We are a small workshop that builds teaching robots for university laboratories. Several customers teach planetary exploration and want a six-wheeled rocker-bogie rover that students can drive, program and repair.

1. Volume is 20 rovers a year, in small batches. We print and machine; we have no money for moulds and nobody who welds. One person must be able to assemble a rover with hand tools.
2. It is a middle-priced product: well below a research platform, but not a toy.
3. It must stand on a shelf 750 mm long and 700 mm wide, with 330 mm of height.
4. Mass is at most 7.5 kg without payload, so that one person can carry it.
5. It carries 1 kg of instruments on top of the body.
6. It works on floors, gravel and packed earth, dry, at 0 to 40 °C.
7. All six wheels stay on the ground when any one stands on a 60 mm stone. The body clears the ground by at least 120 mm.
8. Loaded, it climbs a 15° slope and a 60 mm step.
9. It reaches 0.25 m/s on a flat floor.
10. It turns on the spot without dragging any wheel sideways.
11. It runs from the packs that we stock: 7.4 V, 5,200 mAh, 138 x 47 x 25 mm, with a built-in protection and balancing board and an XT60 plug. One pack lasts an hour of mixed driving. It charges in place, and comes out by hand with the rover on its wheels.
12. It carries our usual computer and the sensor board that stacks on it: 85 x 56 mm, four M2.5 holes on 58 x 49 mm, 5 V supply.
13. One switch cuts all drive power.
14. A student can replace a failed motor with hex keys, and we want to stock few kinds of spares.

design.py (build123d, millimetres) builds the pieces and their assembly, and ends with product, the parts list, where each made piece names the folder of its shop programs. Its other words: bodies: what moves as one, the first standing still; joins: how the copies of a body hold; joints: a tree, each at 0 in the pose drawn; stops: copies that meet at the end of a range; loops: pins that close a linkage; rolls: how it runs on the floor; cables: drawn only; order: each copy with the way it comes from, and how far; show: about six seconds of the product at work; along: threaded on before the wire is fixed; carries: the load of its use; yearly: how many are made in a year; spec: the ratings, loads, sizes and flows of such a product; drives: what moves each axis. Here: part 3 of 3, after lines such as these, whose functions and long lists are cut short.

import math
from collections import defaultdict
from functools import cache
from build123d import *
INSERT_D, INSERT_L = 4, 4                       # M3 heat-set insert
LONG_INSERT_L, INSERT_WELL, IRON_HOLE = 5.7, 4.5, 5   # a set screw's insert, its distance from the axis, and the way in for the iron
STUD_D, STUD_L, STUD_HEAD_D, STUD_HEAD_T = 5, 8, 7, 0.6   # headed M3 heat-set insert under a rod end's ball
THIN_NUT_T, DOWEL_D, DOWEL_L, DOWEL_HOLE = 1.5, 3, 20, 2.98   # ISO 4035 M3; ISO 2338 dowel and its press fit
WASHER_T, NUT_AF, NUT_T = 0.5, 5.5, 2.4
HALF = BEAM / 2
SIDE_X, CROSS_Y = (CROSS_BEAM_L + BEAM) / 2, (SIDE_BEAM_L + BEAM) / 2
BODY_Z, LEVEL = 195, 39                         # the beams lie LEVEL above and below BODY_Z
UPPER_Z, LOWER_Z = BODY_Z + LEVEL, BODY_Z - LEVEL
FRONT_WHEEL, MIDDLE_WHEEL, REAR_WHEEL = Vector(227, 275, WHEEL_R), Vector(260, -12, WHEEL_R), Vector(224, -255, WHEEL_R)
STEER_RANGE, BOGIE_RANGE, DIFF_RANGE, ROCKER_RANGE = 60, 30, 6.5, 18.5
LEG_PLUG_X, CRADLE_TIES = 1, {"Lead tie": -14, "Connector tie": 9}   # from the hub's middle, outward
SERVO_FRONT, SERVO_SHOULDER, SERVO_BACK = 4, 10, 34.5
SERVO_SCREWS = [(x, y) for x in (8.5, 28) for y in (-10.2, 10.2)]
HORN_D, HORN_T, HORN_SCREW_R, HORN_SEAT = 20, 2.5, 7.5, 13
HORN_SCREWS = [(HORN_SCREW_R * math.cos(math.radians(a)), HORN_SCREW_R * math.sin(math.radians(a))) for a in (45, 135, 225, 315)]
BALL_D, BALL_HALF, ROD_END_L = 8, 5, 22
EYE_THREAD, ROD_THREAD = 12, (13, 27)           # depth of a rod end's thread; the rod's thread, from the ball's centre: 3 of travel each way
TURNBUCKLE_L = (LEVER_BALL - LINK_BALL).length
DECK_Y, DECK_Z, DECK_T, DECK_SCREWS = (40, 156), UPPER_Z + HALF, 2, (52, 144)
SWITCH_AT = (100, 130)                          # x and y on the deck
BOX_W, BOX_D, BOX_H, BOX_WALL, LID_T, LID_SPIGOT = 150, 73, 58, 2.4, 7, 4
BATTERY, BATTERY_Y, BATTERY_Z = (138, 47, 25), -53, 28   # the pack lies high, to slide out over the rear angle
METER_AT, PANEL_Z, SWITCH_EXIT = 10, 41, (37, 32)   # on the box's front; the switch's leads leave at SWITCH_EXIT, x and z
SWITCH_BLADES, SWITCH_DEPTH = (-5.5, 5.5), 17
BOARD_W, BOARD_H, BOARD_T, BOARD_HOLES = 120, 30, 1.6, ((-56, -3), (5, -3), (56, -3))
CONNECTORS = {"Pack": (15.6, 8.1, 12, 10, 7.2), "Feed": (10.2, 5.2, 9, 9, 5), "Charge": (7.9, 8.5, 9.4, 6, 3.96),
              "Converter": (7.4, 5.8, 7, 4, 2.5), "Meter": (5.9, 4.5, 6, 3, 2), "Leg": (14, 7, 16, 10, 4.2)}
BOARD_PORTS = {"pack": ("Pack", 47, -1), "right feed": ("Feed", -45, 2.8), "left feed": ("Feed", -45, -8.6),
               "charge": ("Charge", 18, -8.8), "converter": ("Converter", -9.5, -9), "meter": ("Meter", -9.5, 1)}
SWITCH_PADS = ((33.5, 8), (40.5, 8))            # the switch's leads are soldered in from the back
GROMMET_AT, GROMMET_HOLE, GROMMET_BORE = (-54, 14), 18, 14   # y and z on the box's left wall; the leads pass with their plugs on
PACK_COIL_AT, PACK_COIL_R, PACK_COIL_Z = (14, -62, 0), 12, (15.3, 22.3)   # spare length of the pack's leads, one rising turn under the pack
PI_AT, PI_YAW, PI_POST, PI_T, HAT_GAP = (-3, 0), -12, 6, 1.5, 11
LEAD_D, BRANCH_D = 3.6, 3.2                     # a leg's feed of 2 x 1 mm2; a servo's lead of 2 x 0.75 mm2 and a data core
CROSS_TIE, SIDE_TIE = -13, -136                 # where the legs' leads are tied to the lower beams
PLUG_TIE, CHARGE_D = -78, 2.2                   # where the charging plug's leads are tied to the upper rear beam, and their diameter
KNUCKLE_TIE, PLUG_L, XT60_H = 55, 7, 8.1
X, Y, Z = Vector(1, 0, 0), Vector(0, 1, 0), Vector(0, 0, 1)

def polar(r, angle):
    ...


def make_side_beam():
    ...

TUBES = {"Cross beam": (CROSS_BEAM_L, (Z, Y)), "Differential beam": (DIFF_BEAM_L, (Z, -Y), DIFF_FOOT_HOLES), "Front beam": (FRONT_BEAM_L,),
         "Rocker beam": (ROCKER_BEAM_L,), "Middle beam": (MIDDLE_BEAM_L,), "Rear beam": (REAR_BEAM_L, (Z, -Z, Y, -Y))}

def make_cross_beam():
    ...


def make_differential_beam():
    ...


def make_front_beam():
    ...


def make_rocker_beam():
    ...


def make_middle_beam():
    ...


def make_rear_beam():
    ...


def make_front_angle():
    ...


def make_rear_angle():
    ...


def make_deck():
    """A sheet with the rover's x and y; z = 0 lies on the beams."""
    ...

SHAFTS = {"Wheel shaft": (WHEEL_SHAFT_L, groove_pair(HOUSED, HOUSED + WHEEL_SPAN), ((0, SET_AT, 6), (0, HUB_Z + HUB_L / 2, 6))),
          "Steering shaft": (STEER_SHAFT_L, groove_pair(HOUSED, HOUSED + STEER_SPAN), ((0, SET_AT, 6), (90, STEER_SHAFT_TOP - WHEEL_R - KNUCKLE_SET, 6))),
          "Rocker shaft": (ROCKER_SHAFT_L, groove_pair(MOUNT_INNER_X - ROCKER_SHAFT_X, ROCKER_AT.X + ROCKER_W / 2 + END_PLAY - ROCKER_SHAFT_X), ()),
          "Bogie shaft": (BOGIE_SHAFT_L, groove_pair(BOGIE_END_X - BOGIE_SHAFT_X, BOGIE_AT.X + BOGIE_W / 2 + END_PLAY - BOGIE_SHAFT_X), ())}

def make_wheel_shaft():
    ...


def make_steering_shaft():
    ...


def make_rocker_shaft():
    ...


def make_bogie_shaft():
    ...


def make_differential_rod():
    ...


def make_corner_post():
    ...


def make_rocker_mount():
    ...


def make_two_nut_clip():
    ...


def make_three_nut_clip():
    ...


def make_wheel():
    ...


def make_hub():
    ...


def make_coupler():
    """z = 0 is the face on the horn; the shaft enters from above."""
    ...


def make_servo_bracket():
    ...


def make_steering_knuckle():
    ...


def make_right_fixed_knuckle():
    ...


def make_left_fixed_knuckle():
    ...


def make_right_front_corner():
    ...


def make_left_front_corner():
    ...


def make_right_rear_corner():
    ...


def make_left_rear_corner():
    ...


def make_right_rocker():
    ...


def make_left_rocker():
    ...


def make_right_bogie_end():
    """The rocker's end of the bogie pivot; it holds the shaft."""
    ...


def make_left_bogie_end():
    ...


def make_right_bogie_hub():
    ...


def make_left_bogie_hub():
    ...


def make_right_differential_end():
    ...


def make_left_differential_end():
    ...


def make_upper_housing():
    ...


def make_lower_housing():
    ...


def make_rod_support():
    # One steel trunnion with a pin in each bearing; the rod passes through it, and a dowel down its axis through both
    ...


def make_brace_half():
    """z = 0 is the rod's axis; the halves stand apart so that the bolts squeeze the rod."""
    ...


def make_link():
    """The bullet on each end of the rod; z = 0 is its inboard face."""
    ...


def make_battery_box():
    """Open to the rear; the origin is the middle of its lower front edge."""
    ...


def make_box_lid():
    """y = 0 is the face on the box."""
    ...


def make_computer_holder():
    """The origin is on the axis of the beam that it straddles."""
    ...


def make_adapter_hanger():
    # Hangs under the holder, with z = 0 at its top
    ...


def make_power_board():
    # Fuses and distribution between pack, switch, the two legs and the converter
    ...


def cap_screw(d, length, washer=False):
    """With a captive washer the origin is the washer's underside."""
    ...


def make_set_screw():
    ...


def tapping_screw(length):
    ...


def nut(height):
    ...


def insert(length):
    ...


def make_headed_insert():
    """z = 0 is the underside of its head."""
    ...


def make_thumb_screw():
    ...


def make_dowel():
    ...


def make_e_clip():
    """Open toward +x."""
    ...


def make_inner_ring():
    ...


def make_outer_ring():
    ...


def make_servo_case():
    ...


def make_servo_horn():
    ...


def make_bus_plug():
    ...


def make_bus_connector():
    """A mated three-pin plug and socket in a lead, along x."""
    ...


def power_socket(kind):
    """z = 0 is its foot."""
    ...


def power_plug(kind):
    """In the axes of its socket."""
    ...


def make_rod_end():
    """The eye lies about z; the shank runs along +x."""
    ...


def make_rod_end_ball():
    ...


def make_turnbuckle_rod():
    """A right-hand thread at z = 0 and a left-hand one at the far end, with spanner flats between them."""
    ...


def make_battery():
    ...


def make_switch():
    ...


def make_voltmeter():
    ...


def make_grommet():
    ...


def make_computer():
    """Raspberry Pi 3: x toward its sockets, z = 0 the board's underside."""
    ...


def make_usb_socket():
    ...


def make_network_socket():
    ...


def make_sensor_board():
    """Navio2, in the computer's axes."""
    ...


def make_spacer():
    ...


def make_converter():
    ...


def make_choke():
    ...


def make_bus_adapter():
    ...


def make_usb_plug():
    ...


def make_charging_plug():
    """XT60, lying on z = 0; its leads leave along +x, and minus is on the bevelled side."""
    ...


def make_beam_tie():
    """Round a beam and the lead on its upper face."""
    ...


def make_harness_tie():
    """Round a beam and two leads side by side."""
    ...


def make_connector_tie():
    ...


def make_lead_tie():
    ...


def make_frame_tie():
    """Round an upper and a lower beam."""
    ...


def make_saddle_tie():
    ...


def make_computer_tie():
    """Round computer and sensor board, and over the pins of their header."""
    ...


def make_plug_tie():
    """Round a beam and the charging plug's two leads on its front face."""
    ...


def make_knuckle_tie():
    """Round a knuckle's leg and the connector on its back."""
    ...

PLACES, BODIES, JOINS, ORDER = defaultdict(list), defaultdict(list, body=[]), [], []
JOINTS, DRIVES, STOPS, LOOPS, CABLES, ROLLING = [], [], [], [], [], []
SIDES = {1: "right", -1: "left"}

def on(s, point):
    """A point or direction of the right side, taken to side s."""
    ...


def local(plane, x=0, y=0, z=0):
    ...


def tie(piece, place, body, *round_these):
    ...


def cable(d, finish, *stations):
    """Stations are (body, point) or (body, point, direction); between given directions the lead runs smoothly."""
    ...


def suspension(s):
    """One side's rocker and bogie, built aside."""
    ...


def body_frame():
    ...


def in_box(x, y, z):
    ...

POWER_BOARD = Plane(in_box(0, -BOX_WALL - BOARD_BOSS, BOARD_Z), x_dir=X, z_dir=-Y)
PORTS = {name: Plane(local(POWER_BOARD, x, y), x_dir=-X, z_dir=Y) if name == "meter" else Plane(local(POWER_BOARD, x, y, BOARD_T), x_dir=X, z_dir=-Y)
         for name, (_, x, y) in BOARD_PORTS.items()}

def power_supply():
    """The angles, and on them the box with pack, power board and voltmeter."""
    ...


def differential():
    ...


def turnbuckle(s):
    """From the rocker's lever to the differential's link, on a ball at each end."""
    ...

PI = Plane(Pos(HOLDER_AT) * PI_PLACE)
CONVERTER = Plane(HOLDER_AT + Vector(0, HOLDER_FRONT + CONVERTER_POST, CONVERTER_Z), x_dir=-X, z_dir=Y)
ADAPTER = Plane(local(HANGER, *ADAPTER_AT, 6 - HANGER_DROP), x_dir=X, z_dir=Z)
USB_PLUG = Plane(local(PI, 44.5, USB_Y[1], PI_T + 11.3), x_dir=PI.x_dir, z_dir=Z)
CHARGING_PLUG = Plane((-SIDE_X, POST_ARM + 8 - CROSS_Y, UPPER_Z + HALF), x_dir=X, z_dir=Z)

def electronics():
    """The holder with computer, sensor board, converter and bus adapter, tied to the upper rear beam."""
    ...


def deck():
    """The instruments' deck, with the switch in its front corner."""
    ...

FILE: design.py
def body_ties():
    return [tie("Frame tie", Pos(84, CROSS_Y, BODY_Z), "body", CROSS_BEAMS[1, 1], CROSS_BEAMS[1, -1]),
            tie("Frame tie", Pos(-SIDE_X, -31, BODY_Z) * Rot(0, 0, -90), "body", SIDE_BEAMS[-1, UPPER_Z], SIDE_BEAMS[-1, LOWER_Z]),
            *[tie("Beam tie", Pos(x, -CROSS_Y, UPPER_Z), "body", CROSS_BEAMS[-1, 1]) for x in (66, 85)],
            tie("Beam tie", Pos(SIDE_X, -14, LOWER_Z) * Rot(0, 0, 90), "body", SIDE_BEAMS[1, LOWER_Z]),
            tie("Harness tie", Pos(CROSS_TIE, -CROSS_Y, LOWER_Z), "body", CROSS_BEAMS[-1, -1]),
            *[tie("Harness tie", Pos(s * SIDE_X, SIDE_TIE, LOWER_Z) * Rot(0, 0, s * 90), "body", SIDE_BEAMS[s, LOWER_Z]) for s in SIDES]]


WHEEL_STEPS, TIE_STEPS = [], []
ROCKER_MOUNTS, ROCKER_SHAFTS, SIDE_BEAMS, CROSS_BEAMS, BRANCHES = {}, {}, {}, {}, {}
MAIN_STEPS = [*body_frame(), *power_supply(), *differential(), *suspension(1), *suspension(-1), *turnbuckle(1), *turnbuckle(-1), *electronics(), *deck(), *body_ties()]
ORDER += MAIN_STEPS + WHEEL_STEPS + TIE_STEPS


# ---------------------------------------------------------------- leads on the body

def lead(d, finish, start, *way, end):
    """start and end are (point, direction); way holds points, or [point, direction]."""
    cable(d, finish, ("body", *start), *[("body", *p) if isinstance(p, list) else ("body", p) for p in way], ("body", *end))


def power_pair(start, *way, end, d=2.2):
    """A red and a black lead side by side; start and end give (point, direction) for the pole 1 or -1."""
    for pole, finish in ((1, "#c81e28 plastic"), (-1, "black plastic")):
        lift = Z * pole * (d / 2 + 0.1)
        lead(d, finish, start(pole), *[[p[0] + lift, p[1]] if isinstance(p, list) else Vector(p) + lift for p in way], end=end(pole))


def board_port(name, way=1):
    """The back of a plug on the power board: the middle for pole 0."""
    _, _, height, grip, pitch = CONNECTORS[BOARD_PORTS[name][0]]
    return lambda pole: (local(PORTS[name], 0, pole * pitch / 2, height + grip), PORTS[name].z_dir * way)


def through_grommet(dy, dz=0):
    return [[in_box(x - BOX_W / 2, GROMMET_AT[0] + dy, GROMMET_AT[1] + dz), -X] for x in (5, -3)]


def wiring():
    # The pack's leads are 2.5 mm2; their coil pays out, so that the pack can be drawn out and lifted aside before its plug is pulled
    low, high = PACK_COIL_Z
    coil = [in_box(*PACK_COIL_AT) + Vector(*polar(PACK_COIL_R, 45 * k - 90), min(low + (high - low) * k / 6, high)) for k in range(9)]
    power_pair(lambda pole: (in_box(-24 + 2 * pole, -60, BATTERY_Z), -Z), in_box(-18, -62, 18.5), in_box(-9, -66, low), in_box(3, -71, low), *coil,
               in_box(26, -74, high), in_box(35, -72, 21), in_box(43, -67, 19), in_box(46.5, -59, 17.5), end=board_port("pack", -1), d=3.2)
    # The switch's leads leave through the box's front and rise to the deck
    for pad, blade in zip(SWITCH_PADS, SWITCH_BLADES):
        lead(3.2, "#c81e28 plastic", (local(POWER_BOARD, *pad), Y), *[[in_box(pad[0], y, SWITCH_EXIT[1]), Y] for y in (-5, 3)],
             end=(Vector(SWITCH_AT[0] + blade, SWITCH_AT[1] - 3.15, DECK_Z + DECK_T - SWITCH_DEPTH - 5), Y))
    # The voltmeter's leads lie in a loop behind the board, so that they are plugged in while the board is outside the box
    power_pair(board_port("meter"), in_box(-17, -9, 20), in_box(-36, -7, 24), in_box(-44, -14, 28), in_box(-36, -21, 33), in_box(-14, -22, 39), in_box(3, -19, PANEL_Z),
               end=lambda pole: (in_box(METER_AT + 2 * pole, -10, PANEL_Z), Y), d=1.2)
    # The charging plug lies on the side beam, on a short free end of its tied leads, and is picked up to be mated
    tied = Vector(PLUG_TIE, HALF + CHARGE_D / 2 + 0.1 - CROSS_Y, UPPER_Z)
    power_pair(board_port("charge"), in_box(6, -57, 9), in_box(-45, -62, 12), *through_grommet(-4.4), (-88, -50, 186), (-94, -90, 214), (-76, -144, 228), (-64, -176, 233),
               [tied, -X], (-96, -179, 240), (-104, -161, 246), end=lambda pole: (local(CHARGING_PLUG, HALF, -3.6 * pole, XT60_H / 2), -X), d=CHARGE_D)
    converter_input = lambda way: lambda pole: (local(CONVERTER, 31, 2.5 * pole, 6), X * way)
    power_pair(board_port("converter"), in_box(-20, -50, 13), in_box(-45, -52, 15.5), *through_grommet(4.4), (-82, -44, 191), (-82, -84, 214), (-76, -112, 248), (-66, -124, 266), end=converter_input(1), d=1.8)
    # The bus adapter's own supply goes on from the converter's input terminal
    power_pair(converter_input(-1), (-64, -126, 260), (-54, -124, 234), (-22, -130, 226), (22, -144, 230), (70, -172, 230), (88, -176, 204), (56, -175, 180),
               end=lambda pole: (local(ADAPTER, 18, 2.5 * pole, 6), -X))
    # 5 V from the converter round the computer's sockets to the sensor board
    for k, finish in ((1, "#2f9e7a plastic"), (-1, "#9cc4e4 plastic")):
        lift = Z * 0.8 * k
        lead(1.4, finish, (local(CONVERTER, -31, 2.5 * k, 6), X), *[Vector(p) + lift for p in ((24, -138, 262), (21, -180, 254), (8, -236, 253), (-26, -252, 253), (-60, -240, 256), (-66, -214, 268))],
             end=(local(PI, 8 + k, -28, 2 * PI_T + HAT_GAP + 2), PI.y_dir))
    # The USB lead lies in a coil round the computer
    lead(4, "black rubber", (local(USB_PLUG, 34), USB_PLUG.x_dir), (-6, -295, 256), (26, -307, 243), (54, -290, 243), (72, -250, 250), (62, -194, 260), (32, -154, 260), (2, -116, 244), (-56, -104, 240),
         (-84, -165, 260), (-94, -222, 260), (-95, -271, 250), (-70, -299, 229), (-27, -270, 215), (8, -232, 214), (-20, -222, 232), (-66, -220, 240), (-88, -232, 230), (-62, -240, 205),
         (-32, -230, 188), (-44, -196, 177), [local(ADAPTER, -32, 0, BOARD_T + 1.5), X], end=(local(ADAPTER, -16, 0, BOARD_T + 1.5), X))
    # A feed from the power board and a data lead from the adapter go to each leg's plug, along the lower beams and over to the bogie's pivot;
    # a bight inside the frame lets that pivot rise and fall by 60
    top, beside = LOWER_Z + HALF + LEAD_D / 2 + 0.1, LEAD_D / 2 + 0.1
    data = {1: [(8, -190, 192), (-30, -188, 186), (-42, -200, 173), [(CROSS_TIE, -CROSS_Y - beside, top), X], (60, -201, 167), (106, -181, 174)],
            -1: [(-2, -150, 194), (-50, -146, 188), (-98, -164, 179)]}
    feed = {1: [*through_grommet(0, 3.5), (-85, -54, 188), (-84, -82, 193), (-80, -140, 176), (-58, -188, 167), [(CROSS_TIE, -CROSS_Y + beside, top), X], (60, -196, 166), (102, -178, 172)],
            -1: [*through_grommet(0, -3.5), (-91, -52, 180), (-98, -80, 190), (-92, -130, 178), (-102, -156, 171)]}
    for s in SIDES:
        plug = local(ADAPTER, 0, -s * 10.5, BOARD_T + 0.5 + PLUG_L)
        for k, d, start, way in ((1, BRANCH_D, (plug, Z), data[s]), (-1, LEAD_D, board_port(f"{SIDES[s]} feed")(0), feed[s])):
            apart = k * beside
            bight = [(125 + apart, -117, 169), (108, -108 + apart, 178), (104 + apart, -120, 196), (122, -124 + apart, 194), (141, -117 + apart, 177)]
            cable(d, "white plastic", ("body", *start), *[("body", *p) if isinstance(p, list) else ("body", p) for p in way],
                  ("body", on(s, (124 + apart, -155, 174))), ("body", on(s, (SIDE_X + apart, SIDE_TIE, top)), Y), *[("body", on(s, p)) for p in bight],
                  (f"{SIDES[s]} rocker", on(s, (157, -111 + apart, 168))), (f"{SIDES[s]} bogie", BRANCHES[s] + Y * apart - X * s * 9, X * s), (f"{SIDES[s]} bogie", BRANCHES[s] + Y * apart, X * s))


wiring()


def copies(name, piece):
    return [place * piece for place in PLACES[name]]


if __name__ == "__main__":
    assembly = Compound(children=[
        *copies("Rocker mount", make_rocker_mount()),  # Rocker mount
        *copies("Rocker shaft", make_rocker_shaft()),  # Rocker shaft
        *copies("Side beam", make_side_beam()),  # Side beam
        *copies("Nut", nut(NUT_T)),  # Nut
        *copies("Three-nut clip", make_three_nut_clip()),  # Three-nut clip
        *copies("Two-nut clip", make_two_nut_clip()),  # Two-nut clip
        *copies("Screw M3x8", cap_screw(3, 8, True)),  # Screw M3x8
        *copies("Corner post", make_corner_post()),  # Corner post
        *copies("E-clip", make_e_clip()),  # E-clip
        *copies("Cross beam", make_cross_beam()),  # Cross beam
        *copies("Front angle", make_front_angle()),  # Front angle
        *copies("Rear angle", make_rear_angle()),  # Rear angle
        *copies("Battery box", make_battery_box()),  # Battery box
        *copies("Switch", make_switch()),  # Switch
        *copies("Voltmeter", make_voltmeter()),  # Voltmeter
        *copies("Grommet", make_grommet()),  # Grommet
        *copies("Insert", insert(INSERT_L)),  # Insert

        *copies("Long insert", insert(LONG_INSERT_L)),  # Long insert
        *copies("Headed insert", make_headed_insert()),  # Headed insert
        *copies("Thumb screw", make_thumb_screw()),  # Thumb screw
        *copies("Pack socket", power_socket("Pack")),  # Pack socket
        *copies("Pack plug", power_plug("Pack")),  # Pack plug
        *copies("Feed socket", power_socket("Feed")),  # Feed socket
        *copies("Feed plug", power_plug("Feed")),  # Feed plug
        *copies("Charge socket", power_socket("Charge")),  # Charge socket
        *copies("Charge plug", power_plug("Charge")),  # Charge plug
        *copies("Converter socket", power_socket("Converter")),  # Converter socket
        *copies("Converter plug", power_plug("Converter")),  # Converter plug
        *copies("Meter socket", power_socket("Meter")),  # Meter socket
        *copies("Meter plug", power_plug("Meter")),  # Meter plug
        *copies("Leg socket", power_socket("Leg")),  # Leg socket
        *copies("Leg plug", power_plug("Leg")),  # Leg plug
        *copies("Power board", make_power_board()),  # Power board
        *copies("Tapping screw", tapping_screw(6.5)),  # Tapping screw
        *copies("Battery", make_battery()),  # Battery
        *copies("Box lid", make_box_lid()),  # Box lid
        *copies("Long tapping screw", tapping_screw(9.5)),  # Long tapping screw
        *copies("Screw M3x6", cap_screw(3, 6, True)),  # Screw M3x6
        *copies("Differential rod", make_differential_rod()),  # Differential rod
        *copies("Rod support", make_rod_support()),  # Rod support
        *copies("Dowel", make_dowel()),  # Dowel
        *copies("Brace half", make_brace_half()),  # Brace half
        *copies("Upper housing", make_upper_housing()),  # Upper housing
        *copies("Lower housing", make_lower_housing()),  # Lower housing
        *copies("Screw M3x16", cap_screw(3, 16, True)),  # Screw M3x16
        *copies("Link", make_link()),  # Link
        *copies("Bolt M3x8", cap_screw(3, 8)),  # Bolt M3x8
        *copies("Bearing outer ring", make_outer_ring()),  # Bearing outer ring
        *copies("Bearing inner ring", make_inner_ring()),  # Bearing inner ring
        *copies("Differential beam", make_differential_beam()),  # Differential beam
        *copies("Right differential end", make_right_differential_end()),  # Right differential end
        *copies("Left differential end", make_left_differential_end()),  # Left differential end
        *copies("Right rocker", make_right_rocker()),  # Right rocker
        *copies("Right bogie end", make_right_bogie_end()),  # Right bogie end
        *copies("Right bogie hub", make_right_bogie_hub()),  # Right bogie hub
        *copies("Front beam", make_front_beam()),  # Front beam
        *copies("Rocker beam", make_rocker_beam()),  # Rocker beam
        *copies("Middle beam", make_middle_beam()),  # Middle beam
        *copies("Rear beam", make_rear_beam()),  # Rear beam
        *copies("Bogie shaft", make_bogie_shaft()),  # Bogie shaft
        *copies("Right front corner", make_right_front_corner()),  # Right front corner
        *copies("Steering knuckle", make_steering_knuckle()),  # Steering knuckle
        *copies("Steering shaft", make_steering_shaft()),  # Steering shaft
        *copies("Servo bracket", make_servo_bracket()),  # Servo bracket
        *copies("Servo case", make_servo_case()),  # Servo case
        *copies("Servo horn", make_servo_horn()),  # Servo horn
        *copies("Coupler", make_coupler()),  # Coupler
        *copies("Screw M2x8", cap_screw(2, 8)),  # Screw M2x8
        *copies("Screw M2x16", cap_screw(2, 16)),  # Screw M2x16
        *copies("Bus plug", make_bus_plug()),  # Bus plug
        *copies("Wheel shaft", make_wheel_shaft()),  # Wheel shaft
        *copies("Hub", make_hub()),  # Hub
        *copies("Wheel", make_wheel()),  # Wheel
        *copies("Set screw", make_set_screw()),  # Set screw
        *copies("Knuckle tie", make_knuckle_tie()),  # Knuckle tie
        *copies("Screw M3x10", cap_screw(3, 10, True)),  # Screw M3x10
        *copies("Bolt M3x16", cap_screw(3, 16)),  # Bolt M3x16
        *copies("Right rear corner", make_right_rear_corner()),  # Right rear corner
        *copies("Right fixed knuckle", make_right_fixed_knuckle()),  # Right fixed knuckle
        *copies("Beam tie", make_beam_tie()),  # Beam tie
        *copies("Harness tie", make_harness_tie()),  # Harness tie
        *copies("Connector tie", make_connector_tie()),  # Connector tie
        *copies("Lead tie", make_lead_tie()),  # Lead tie
        *copies("Bus connector", make_bus_connector()),  # Bus connector
        *copies("Left rocker", make_left_rocker()),  # Left rocker
        *copies("Left bogie end", make_left_bogie_end()),  # Left bogie end
        *copies("Left bogie hub", make_left_bogie_hub()),  # Left bogie hub
        *copies("Left front corner", make_left_front_corner()),  # Left front corner
        *copies("Left rear corner", make_left_rear_corner()),  # Left rear corner
        *copies("Left fixed knuckle", make_left_fixed_knuckle()),  # Left fixed knuckle
        *copies("Rod end", make_rod_end()),  # Rod end
        *copies("Rod end ball", make_rod_end_ball()),  # Rod end ball
        *copies("Left-hand rod end", make_rod_end()),  # Left-hand rod end
        *copies("Left-hand rod end ball", make_rod_end_ball()),  # Left-hand rod end ball
        *copies("Lock nut", nut(THIN_NUT_T)),  # Lock nut
        *copies("Left-hand lock nut", nut(THIN_NUT_T)),  # Left-hand lock nut
        *copies("Turnbuckle rod", make_turnbuckle_rod()),  # Turnbuckle rod
        *copies("Computer holder", make_computer_holder()),  # Computer holder
        *copies("Bus adapter", make_bus_adapter()),  # Bus adapter
        *copies("Converter", make_converter()),  # Converter
        *copies("Computer", make_computer()),  # Computer
        *copies("Choke", make_choke()),  # Choke
        *copies("USB socket", make_usb_socket()),  # USB socket
        *copies("Network socket", make_network_socket()),  # Network socket
        *copies("USB plug", make_usb_plug()),  # USB plug
        *copies("Charging plug", make_charging_plug()),  # Charging plug
        *copies("Adapter hanger", make_adapter_hanger()),  # Adapter hanger
        *copies("Spacer", make_spacer()),  # Spacer
        *copies("Sensor board", make_sensor_board()),  # Sensor board
        *copies("Screw M2.5x6", cap_screw(2.5, 6)),  # Screw M2.5x6
        *copies("Saddle tie", make_saddle_tie()),  # Saddle tie
        *copies("Computer tie", make_computer_tie()),  # Computer tie
        *copies("Plug tie", make_plug_tie()),  # Plug tie
        *copies("Frame tie", make_frame_tie()),  # Frame tie
        *copies("Deck", make_deck()),  # Deck
    ])


def made(material, finish, *names):
    return {name: {"folder": name.lower().replace(" ", "_").replace("-", "_"), "material": material, "finish": finish} for name in names}


def handed(*names):
    return [f"{side} {name}" for name in names for side in ("Right", "Left")]


def thread(male, d, pitch, start, end, **words):
    return {"male": male, "d": d, "pitch": pitch, "from": start, "to": end, **words}


def with_washer(length):
    return {"bought": f"socket cap screw M3x{length} with captive washer, A2", "material": "stainless steel 304", "finish": "stainless steel",
            "threads": [thread(True, 3, 0.5, (0, 0, 0), (0, 0, WASHER_T - length))]}


def unit(name, finish, grams, **words):
    return {"bought": name, "finish": finish, "grams": grams, **words}


def rod_end(piece, name, **hand):
    return {piece: unit(name, "#12a5dc paint", 1.7, material="aluminium 6061-T6", threads=[thread(False, 3, 0.5, (ROD_END_L, 0, 0), (ROD_END_L - EYE_THREAD, 0, 0), **hand)]),
            f"{piece} ball": unit(name, "steel", 1.7)}


def connector_pair(kind, name, finish, grams):
    return {f"{kind} {half}": unit(f"{name} {half}, nylon housing", finish, grams) for half in ("socket", "plug")}


def cable_ties(*names):
    return {name: {"bought": "cable tie 3.6 wide", "material": "PA6", "finish": "black plastic", "flexible": True} for name in names}


SERVO, COMPUTER, STEP_DOWN = "LX-16A serial bus servo 7.4 V 1.7 N m", "Raspberry Pi 3 computer 5 V 6 W", "step-down converter module 5 V 5 A"
# On the spot each corner stands square to its line to the middle of the middle axle
SPOT = {end: math.degrees(math.atan2(wheel.Y - MIDDLE_WHEEL.Y, wheel.X)) for end, wheel in (("front", FRONT_WHEEL), ("rear", REAR_WHEEL))}
STEERED = [(s, end) for s in SIDES for end in SPOT]

product = {
    "name": "Six-wheeled rocker-bogie rover",
    "yearly": 20,
    "pieces": {
        **made("PETG", "white plastic", "Corner post", "Rocker mount", "Steering knuckle", "Coupler", "Hub", "Two-nut clip", "Three-nut clip",
               *handed("rocker", "bogie end", "bogie hub", "front corner", "rear corner", "fixed knuckle")),
        **made("PETG", "#eef0dc plastic", "Brace half", "Link", "Upper housing", "Lower housing", *handed("differential end"), "Computer holder", "Adapter hanger"),
        **made("PETG", "black plastic", "Servo bracket"),
        **made("PA12", "black plastic", "Wheel"),
        **made("PETG", "#b4b6bd plastic", "Battery box", "Box lid"),
        **made("aluminium 6063-T6", "aluminium", "Side beam", *TUBES, "Front angle", "Rear angle"),
        **made("aluminium 6061-T6", "aluminium", "Deck"),
        **made("stainless steel 303", "stainless steel", *[name for name in SHAFTS if name != "Rocker shaft"], "Differential rod", "Rod support"),
        **made("stainless steel 17-4 PH", "stainless steel", "Rocker shaft"),
        **made("FR4", "green", "Power board"),
        **{f"Screw M3x{length}": with_washer(length) for length in (6, 8, 10, 16)},
        **cable_ties("Beam tie", "Harness tie", *CRADLE_TIES, "Frame tie", "Saddle tie", "Computer tie", "Plug tie", "Knuckle tie"),
        "Bolt M3x8": {"bought": "ISO4762 M3x8", "finish": "stainless steel"},
        "Bolt M3x16": {"bought": "ISO4762 M3x16", "finish": "stainless steel"},
        "Screw M2x16": {"bought": "ISO4762 M2x16"},
        "Screw M2x8": {"bought": "ISO4762 M2x8"},
        "Screw M2.5x6": {"bought": "ISO4762 M2.5x6", "finish": "brass"},
        "Set screw": {"bought": "ISO4026 M3x8"},
        "Tapping screw": {"bought": "TAPPING 2.2x6.5"},
        "Long tapping screw": {"bought": "TAPPING 2.2x9.5"},
        "Nut": {"bought": "ISO4032 M3"},
        "Lock nut": {"bought": "ISO4035 M3"},
        "Left-hand lock nut": unit("thin nut M3 left-hand", "zinc steel", 0.25, material="mild steel S235", threads=[thread(False, 3, 0.5, (0, 0, 0), (0, 0, THIN_NUT_T), left=True)]),
        "Dowel": {"bought": "ISO2338 3x20"},
        "Thumb screw": unit("knurled thumb screw DIN 464 M3x6", "stainless steel", 3.7, material="stainless steel 303", threads=[thread(True, 3, 0.5, (0, 0, 0), (0, 0, -6))]),
        "Insert": {"bought": "INSERT M3x4"},
        "Long insert": {"bought": "INSERT M3x5.7"},
        "Headed insert": unit("knurled heat-set insert M3x8 with head, 5.4 over the knurl", "brass", 1, material="brass C360", threads=[thread(False, 3, 0.5, (0, 0, STUD_HEAD_T), (0, 0, -STUD_L))]),
        "E-clip": {"bought": "DIN6799 7"},
        "Bearing inner ring": {"bought": "BEARING 608"},
        "Bearing outer ring": {"bought": "BEARING 608"},
        "Servo case": unit(SERVO, "#1c1d22 plastic", 50, threads=[thread(False, 2, 0.4, (x, y, SERVO_SHOULDER), (x, y, SERVO_SHOULDER + 6)) for x, y in SERVO_SCREWS]),
        "Servo horn": unit(SERVO, "black plastic", 3, threads=[thread(False, 2, 0.4, (x, y, 0), (x, y, HORN_T)) for x, y in HORN_SCREWS]),
        **rod_end("Rod end", "M3 rod end ball joint"),
        **rod_end("Left-hand rod end", "M3 left-hand rod end ball joint", left=True),
        "Turnbuckle rod": unit("M3 turnbuckle rod, right-hand and left-hand", "steel", 6, material="stainless steel 304",
                               threads=[thread(True, 3, 0.5, *[(0, 0, z) for z in reversed(ROD_THREAD)]), thread(True, 3, 0.5, *[(0, 0, TURNBUCKLE_L - z) for z in reversed(ROD_THREAD)], left=True)]),
        "Battery": unit("lithium-polymer battery 2S 7.4 V 5200 mAh in a hard case, with 30 A protection and balancing board and thermistor", "dark grey plastic", 260),
        "Switch": unit("rocker switch KCD4, 30 A at 12 V DC", "#c0281e plastic", 14),
        **connector_pair("Pack", "XT60 30 A", "#f0b020 plastic", 3.5),
        **connector_pair("Feed", "XT30 15 A", "#f0b020 plastic", 1),
        **connector_pair("Charge", "JST VH two-pin 10 A", "white plastic", 0.6),
        **connector_pair("Converter", "JST XH two-pin 3 A", "white plastic", 0.3),
        **connector_pair("Meter", "JST PH two-pin 2 A", "white plastic", 0.2),
        **connector_pair("Leg", "three-pin latching 4.2 pitch 13 A", "white plastic", 1.5),
        "Voltmeter": unit("panel voltmeter 3 to 30 V", "black plastic", 6),
        "Grommet": unit("grommet 18 x 14", "black rubber", 1.4, material="rubber EPDM"),
        "Computer": unit(COMPUTER, "#1f7a3a plastic", 27),
        "USB socket": unit(COMPUTER, "steel", 5),
        "Network socket": unit(COMPUTER, "steel", 5),
        "Sensor board": unit("Navio2 inertial and satellite sensor board 5 V", "#23252e plastic", 23),
        "Spacer": unit("hexagon spacer M2.5 x 11, male and female", "brass", 1.5, material="brass C360",
                       threads=[thread(True, 2.5, -0.45, (0, 0, 0), (0, 0, -7)), thread(False, 2.5, 0.45, (0, 0, HAT_GAP), (0, 0, HAT_GAP - 7))]),
        "Converter": unit(STEP_DOWN, "#1c6fb8 plastic", 16),
        "Choke": unit(STEP_DOWN, "#a3202c paint", 8),
        "Bus adapter": unit("USB serial bus servo adapter board 7.4 V", "#1c6fb8 plastic", 10),
        "Bus plug": unit("three-pin keyed bus plug, 2.5 pitch, 3 A", "white plastic", 0.3),
        "Bus connector": unit("three-pin bus plug and socket, mated, 3 A", "white plastic", 1.5),
        "USB plug": unit("USB A plug of the adapter's lead", "black plastic", 8),
        "Charging plug": unit("XT60 charging plug", "#f0b020 plastic", 4),
    },
    "bodies": BODIES,
    "joins": JOINS,
    "joints": JOINTS,
    "stops": STOPS,
    "loops": LOOPS,
    "drives": DRIVES,
    "rolls": {"along": [0, 1, 0], "wheels": ROLLING},
    # Rails. Each servo holds its own driver and potentiometer, and takes 0.9 A at its lasting torque and 2.4 A stalled.
    # 7.4 V, 25 A at most (ten servos stalled, and the converter): pack, XT60, 30 A fuse and 30 A switch, on 2.5 mm2. The switch is the only stop, and cuts the drives directly.
    # 7.4 V, 12 A at most to each leg: a 10 A blade fuse of its own, XT30, a feed of 1 mm2 and the leg's 13 A plug. Three wheels stalled on a rock draw 7.2 A;
    #   all five stalled draw 12 A, which opens that leg's fuse only after minutes, and the computer runs on.
    # From each leg's socket, three leads of 0.75 mm2: to the front and the rear corner (4.8 A at most) and to the middle wheel. Each 3 A bus plug carries one servo, 2.4 A.
    # 7.4 V, 1.1 A: 2.5 A resettable fuse and JST XH to the converter, and on to the bus adapter. 5 V, 1.2 A: converter to the sensor board, which feeds the computer.
    # Data: USB from the computer to the bus adapter, and one screened core from there to each leg's plug. No servo current passes through the adapter.
    # The voltmeter hangs on the switched rail behind a 0.2 A resettable fuse, the charging plug on the unswitched one behind a 5 A one.
    "cables": CABLES,
    "order": ORDER,
    "show": [
        {"move": {"roll": 400}, "seconds": 1.4},
        {"move": {f"{SIDES[s]} {end} steering": s * SPOT[end] for s, end in STEERED}, "seconds": 0.9},
        {"move": {f"{SIDES[s]} {end} steering": 0 for s, end in STEERED}, "seconds": 0.7},
        {"move": {"differential": DIFF_RANGE, "right bogie": 25, "left bogie": -25}, "seconds": 1},
        {"move": {"differential": -DIFF_RANGE, "right bogie": -25, "left bogie": 25}, "seconds": 1.2},
        {"move": {"differential": 0, "right bogie": 0, "left bogie": 0}, "seconds": 0.8},
    ],
    "carries": [{"on": ["Deck-1"], "newtons": 10}],
    "spec": {"grams": 7050, "volts": 7.4},
}
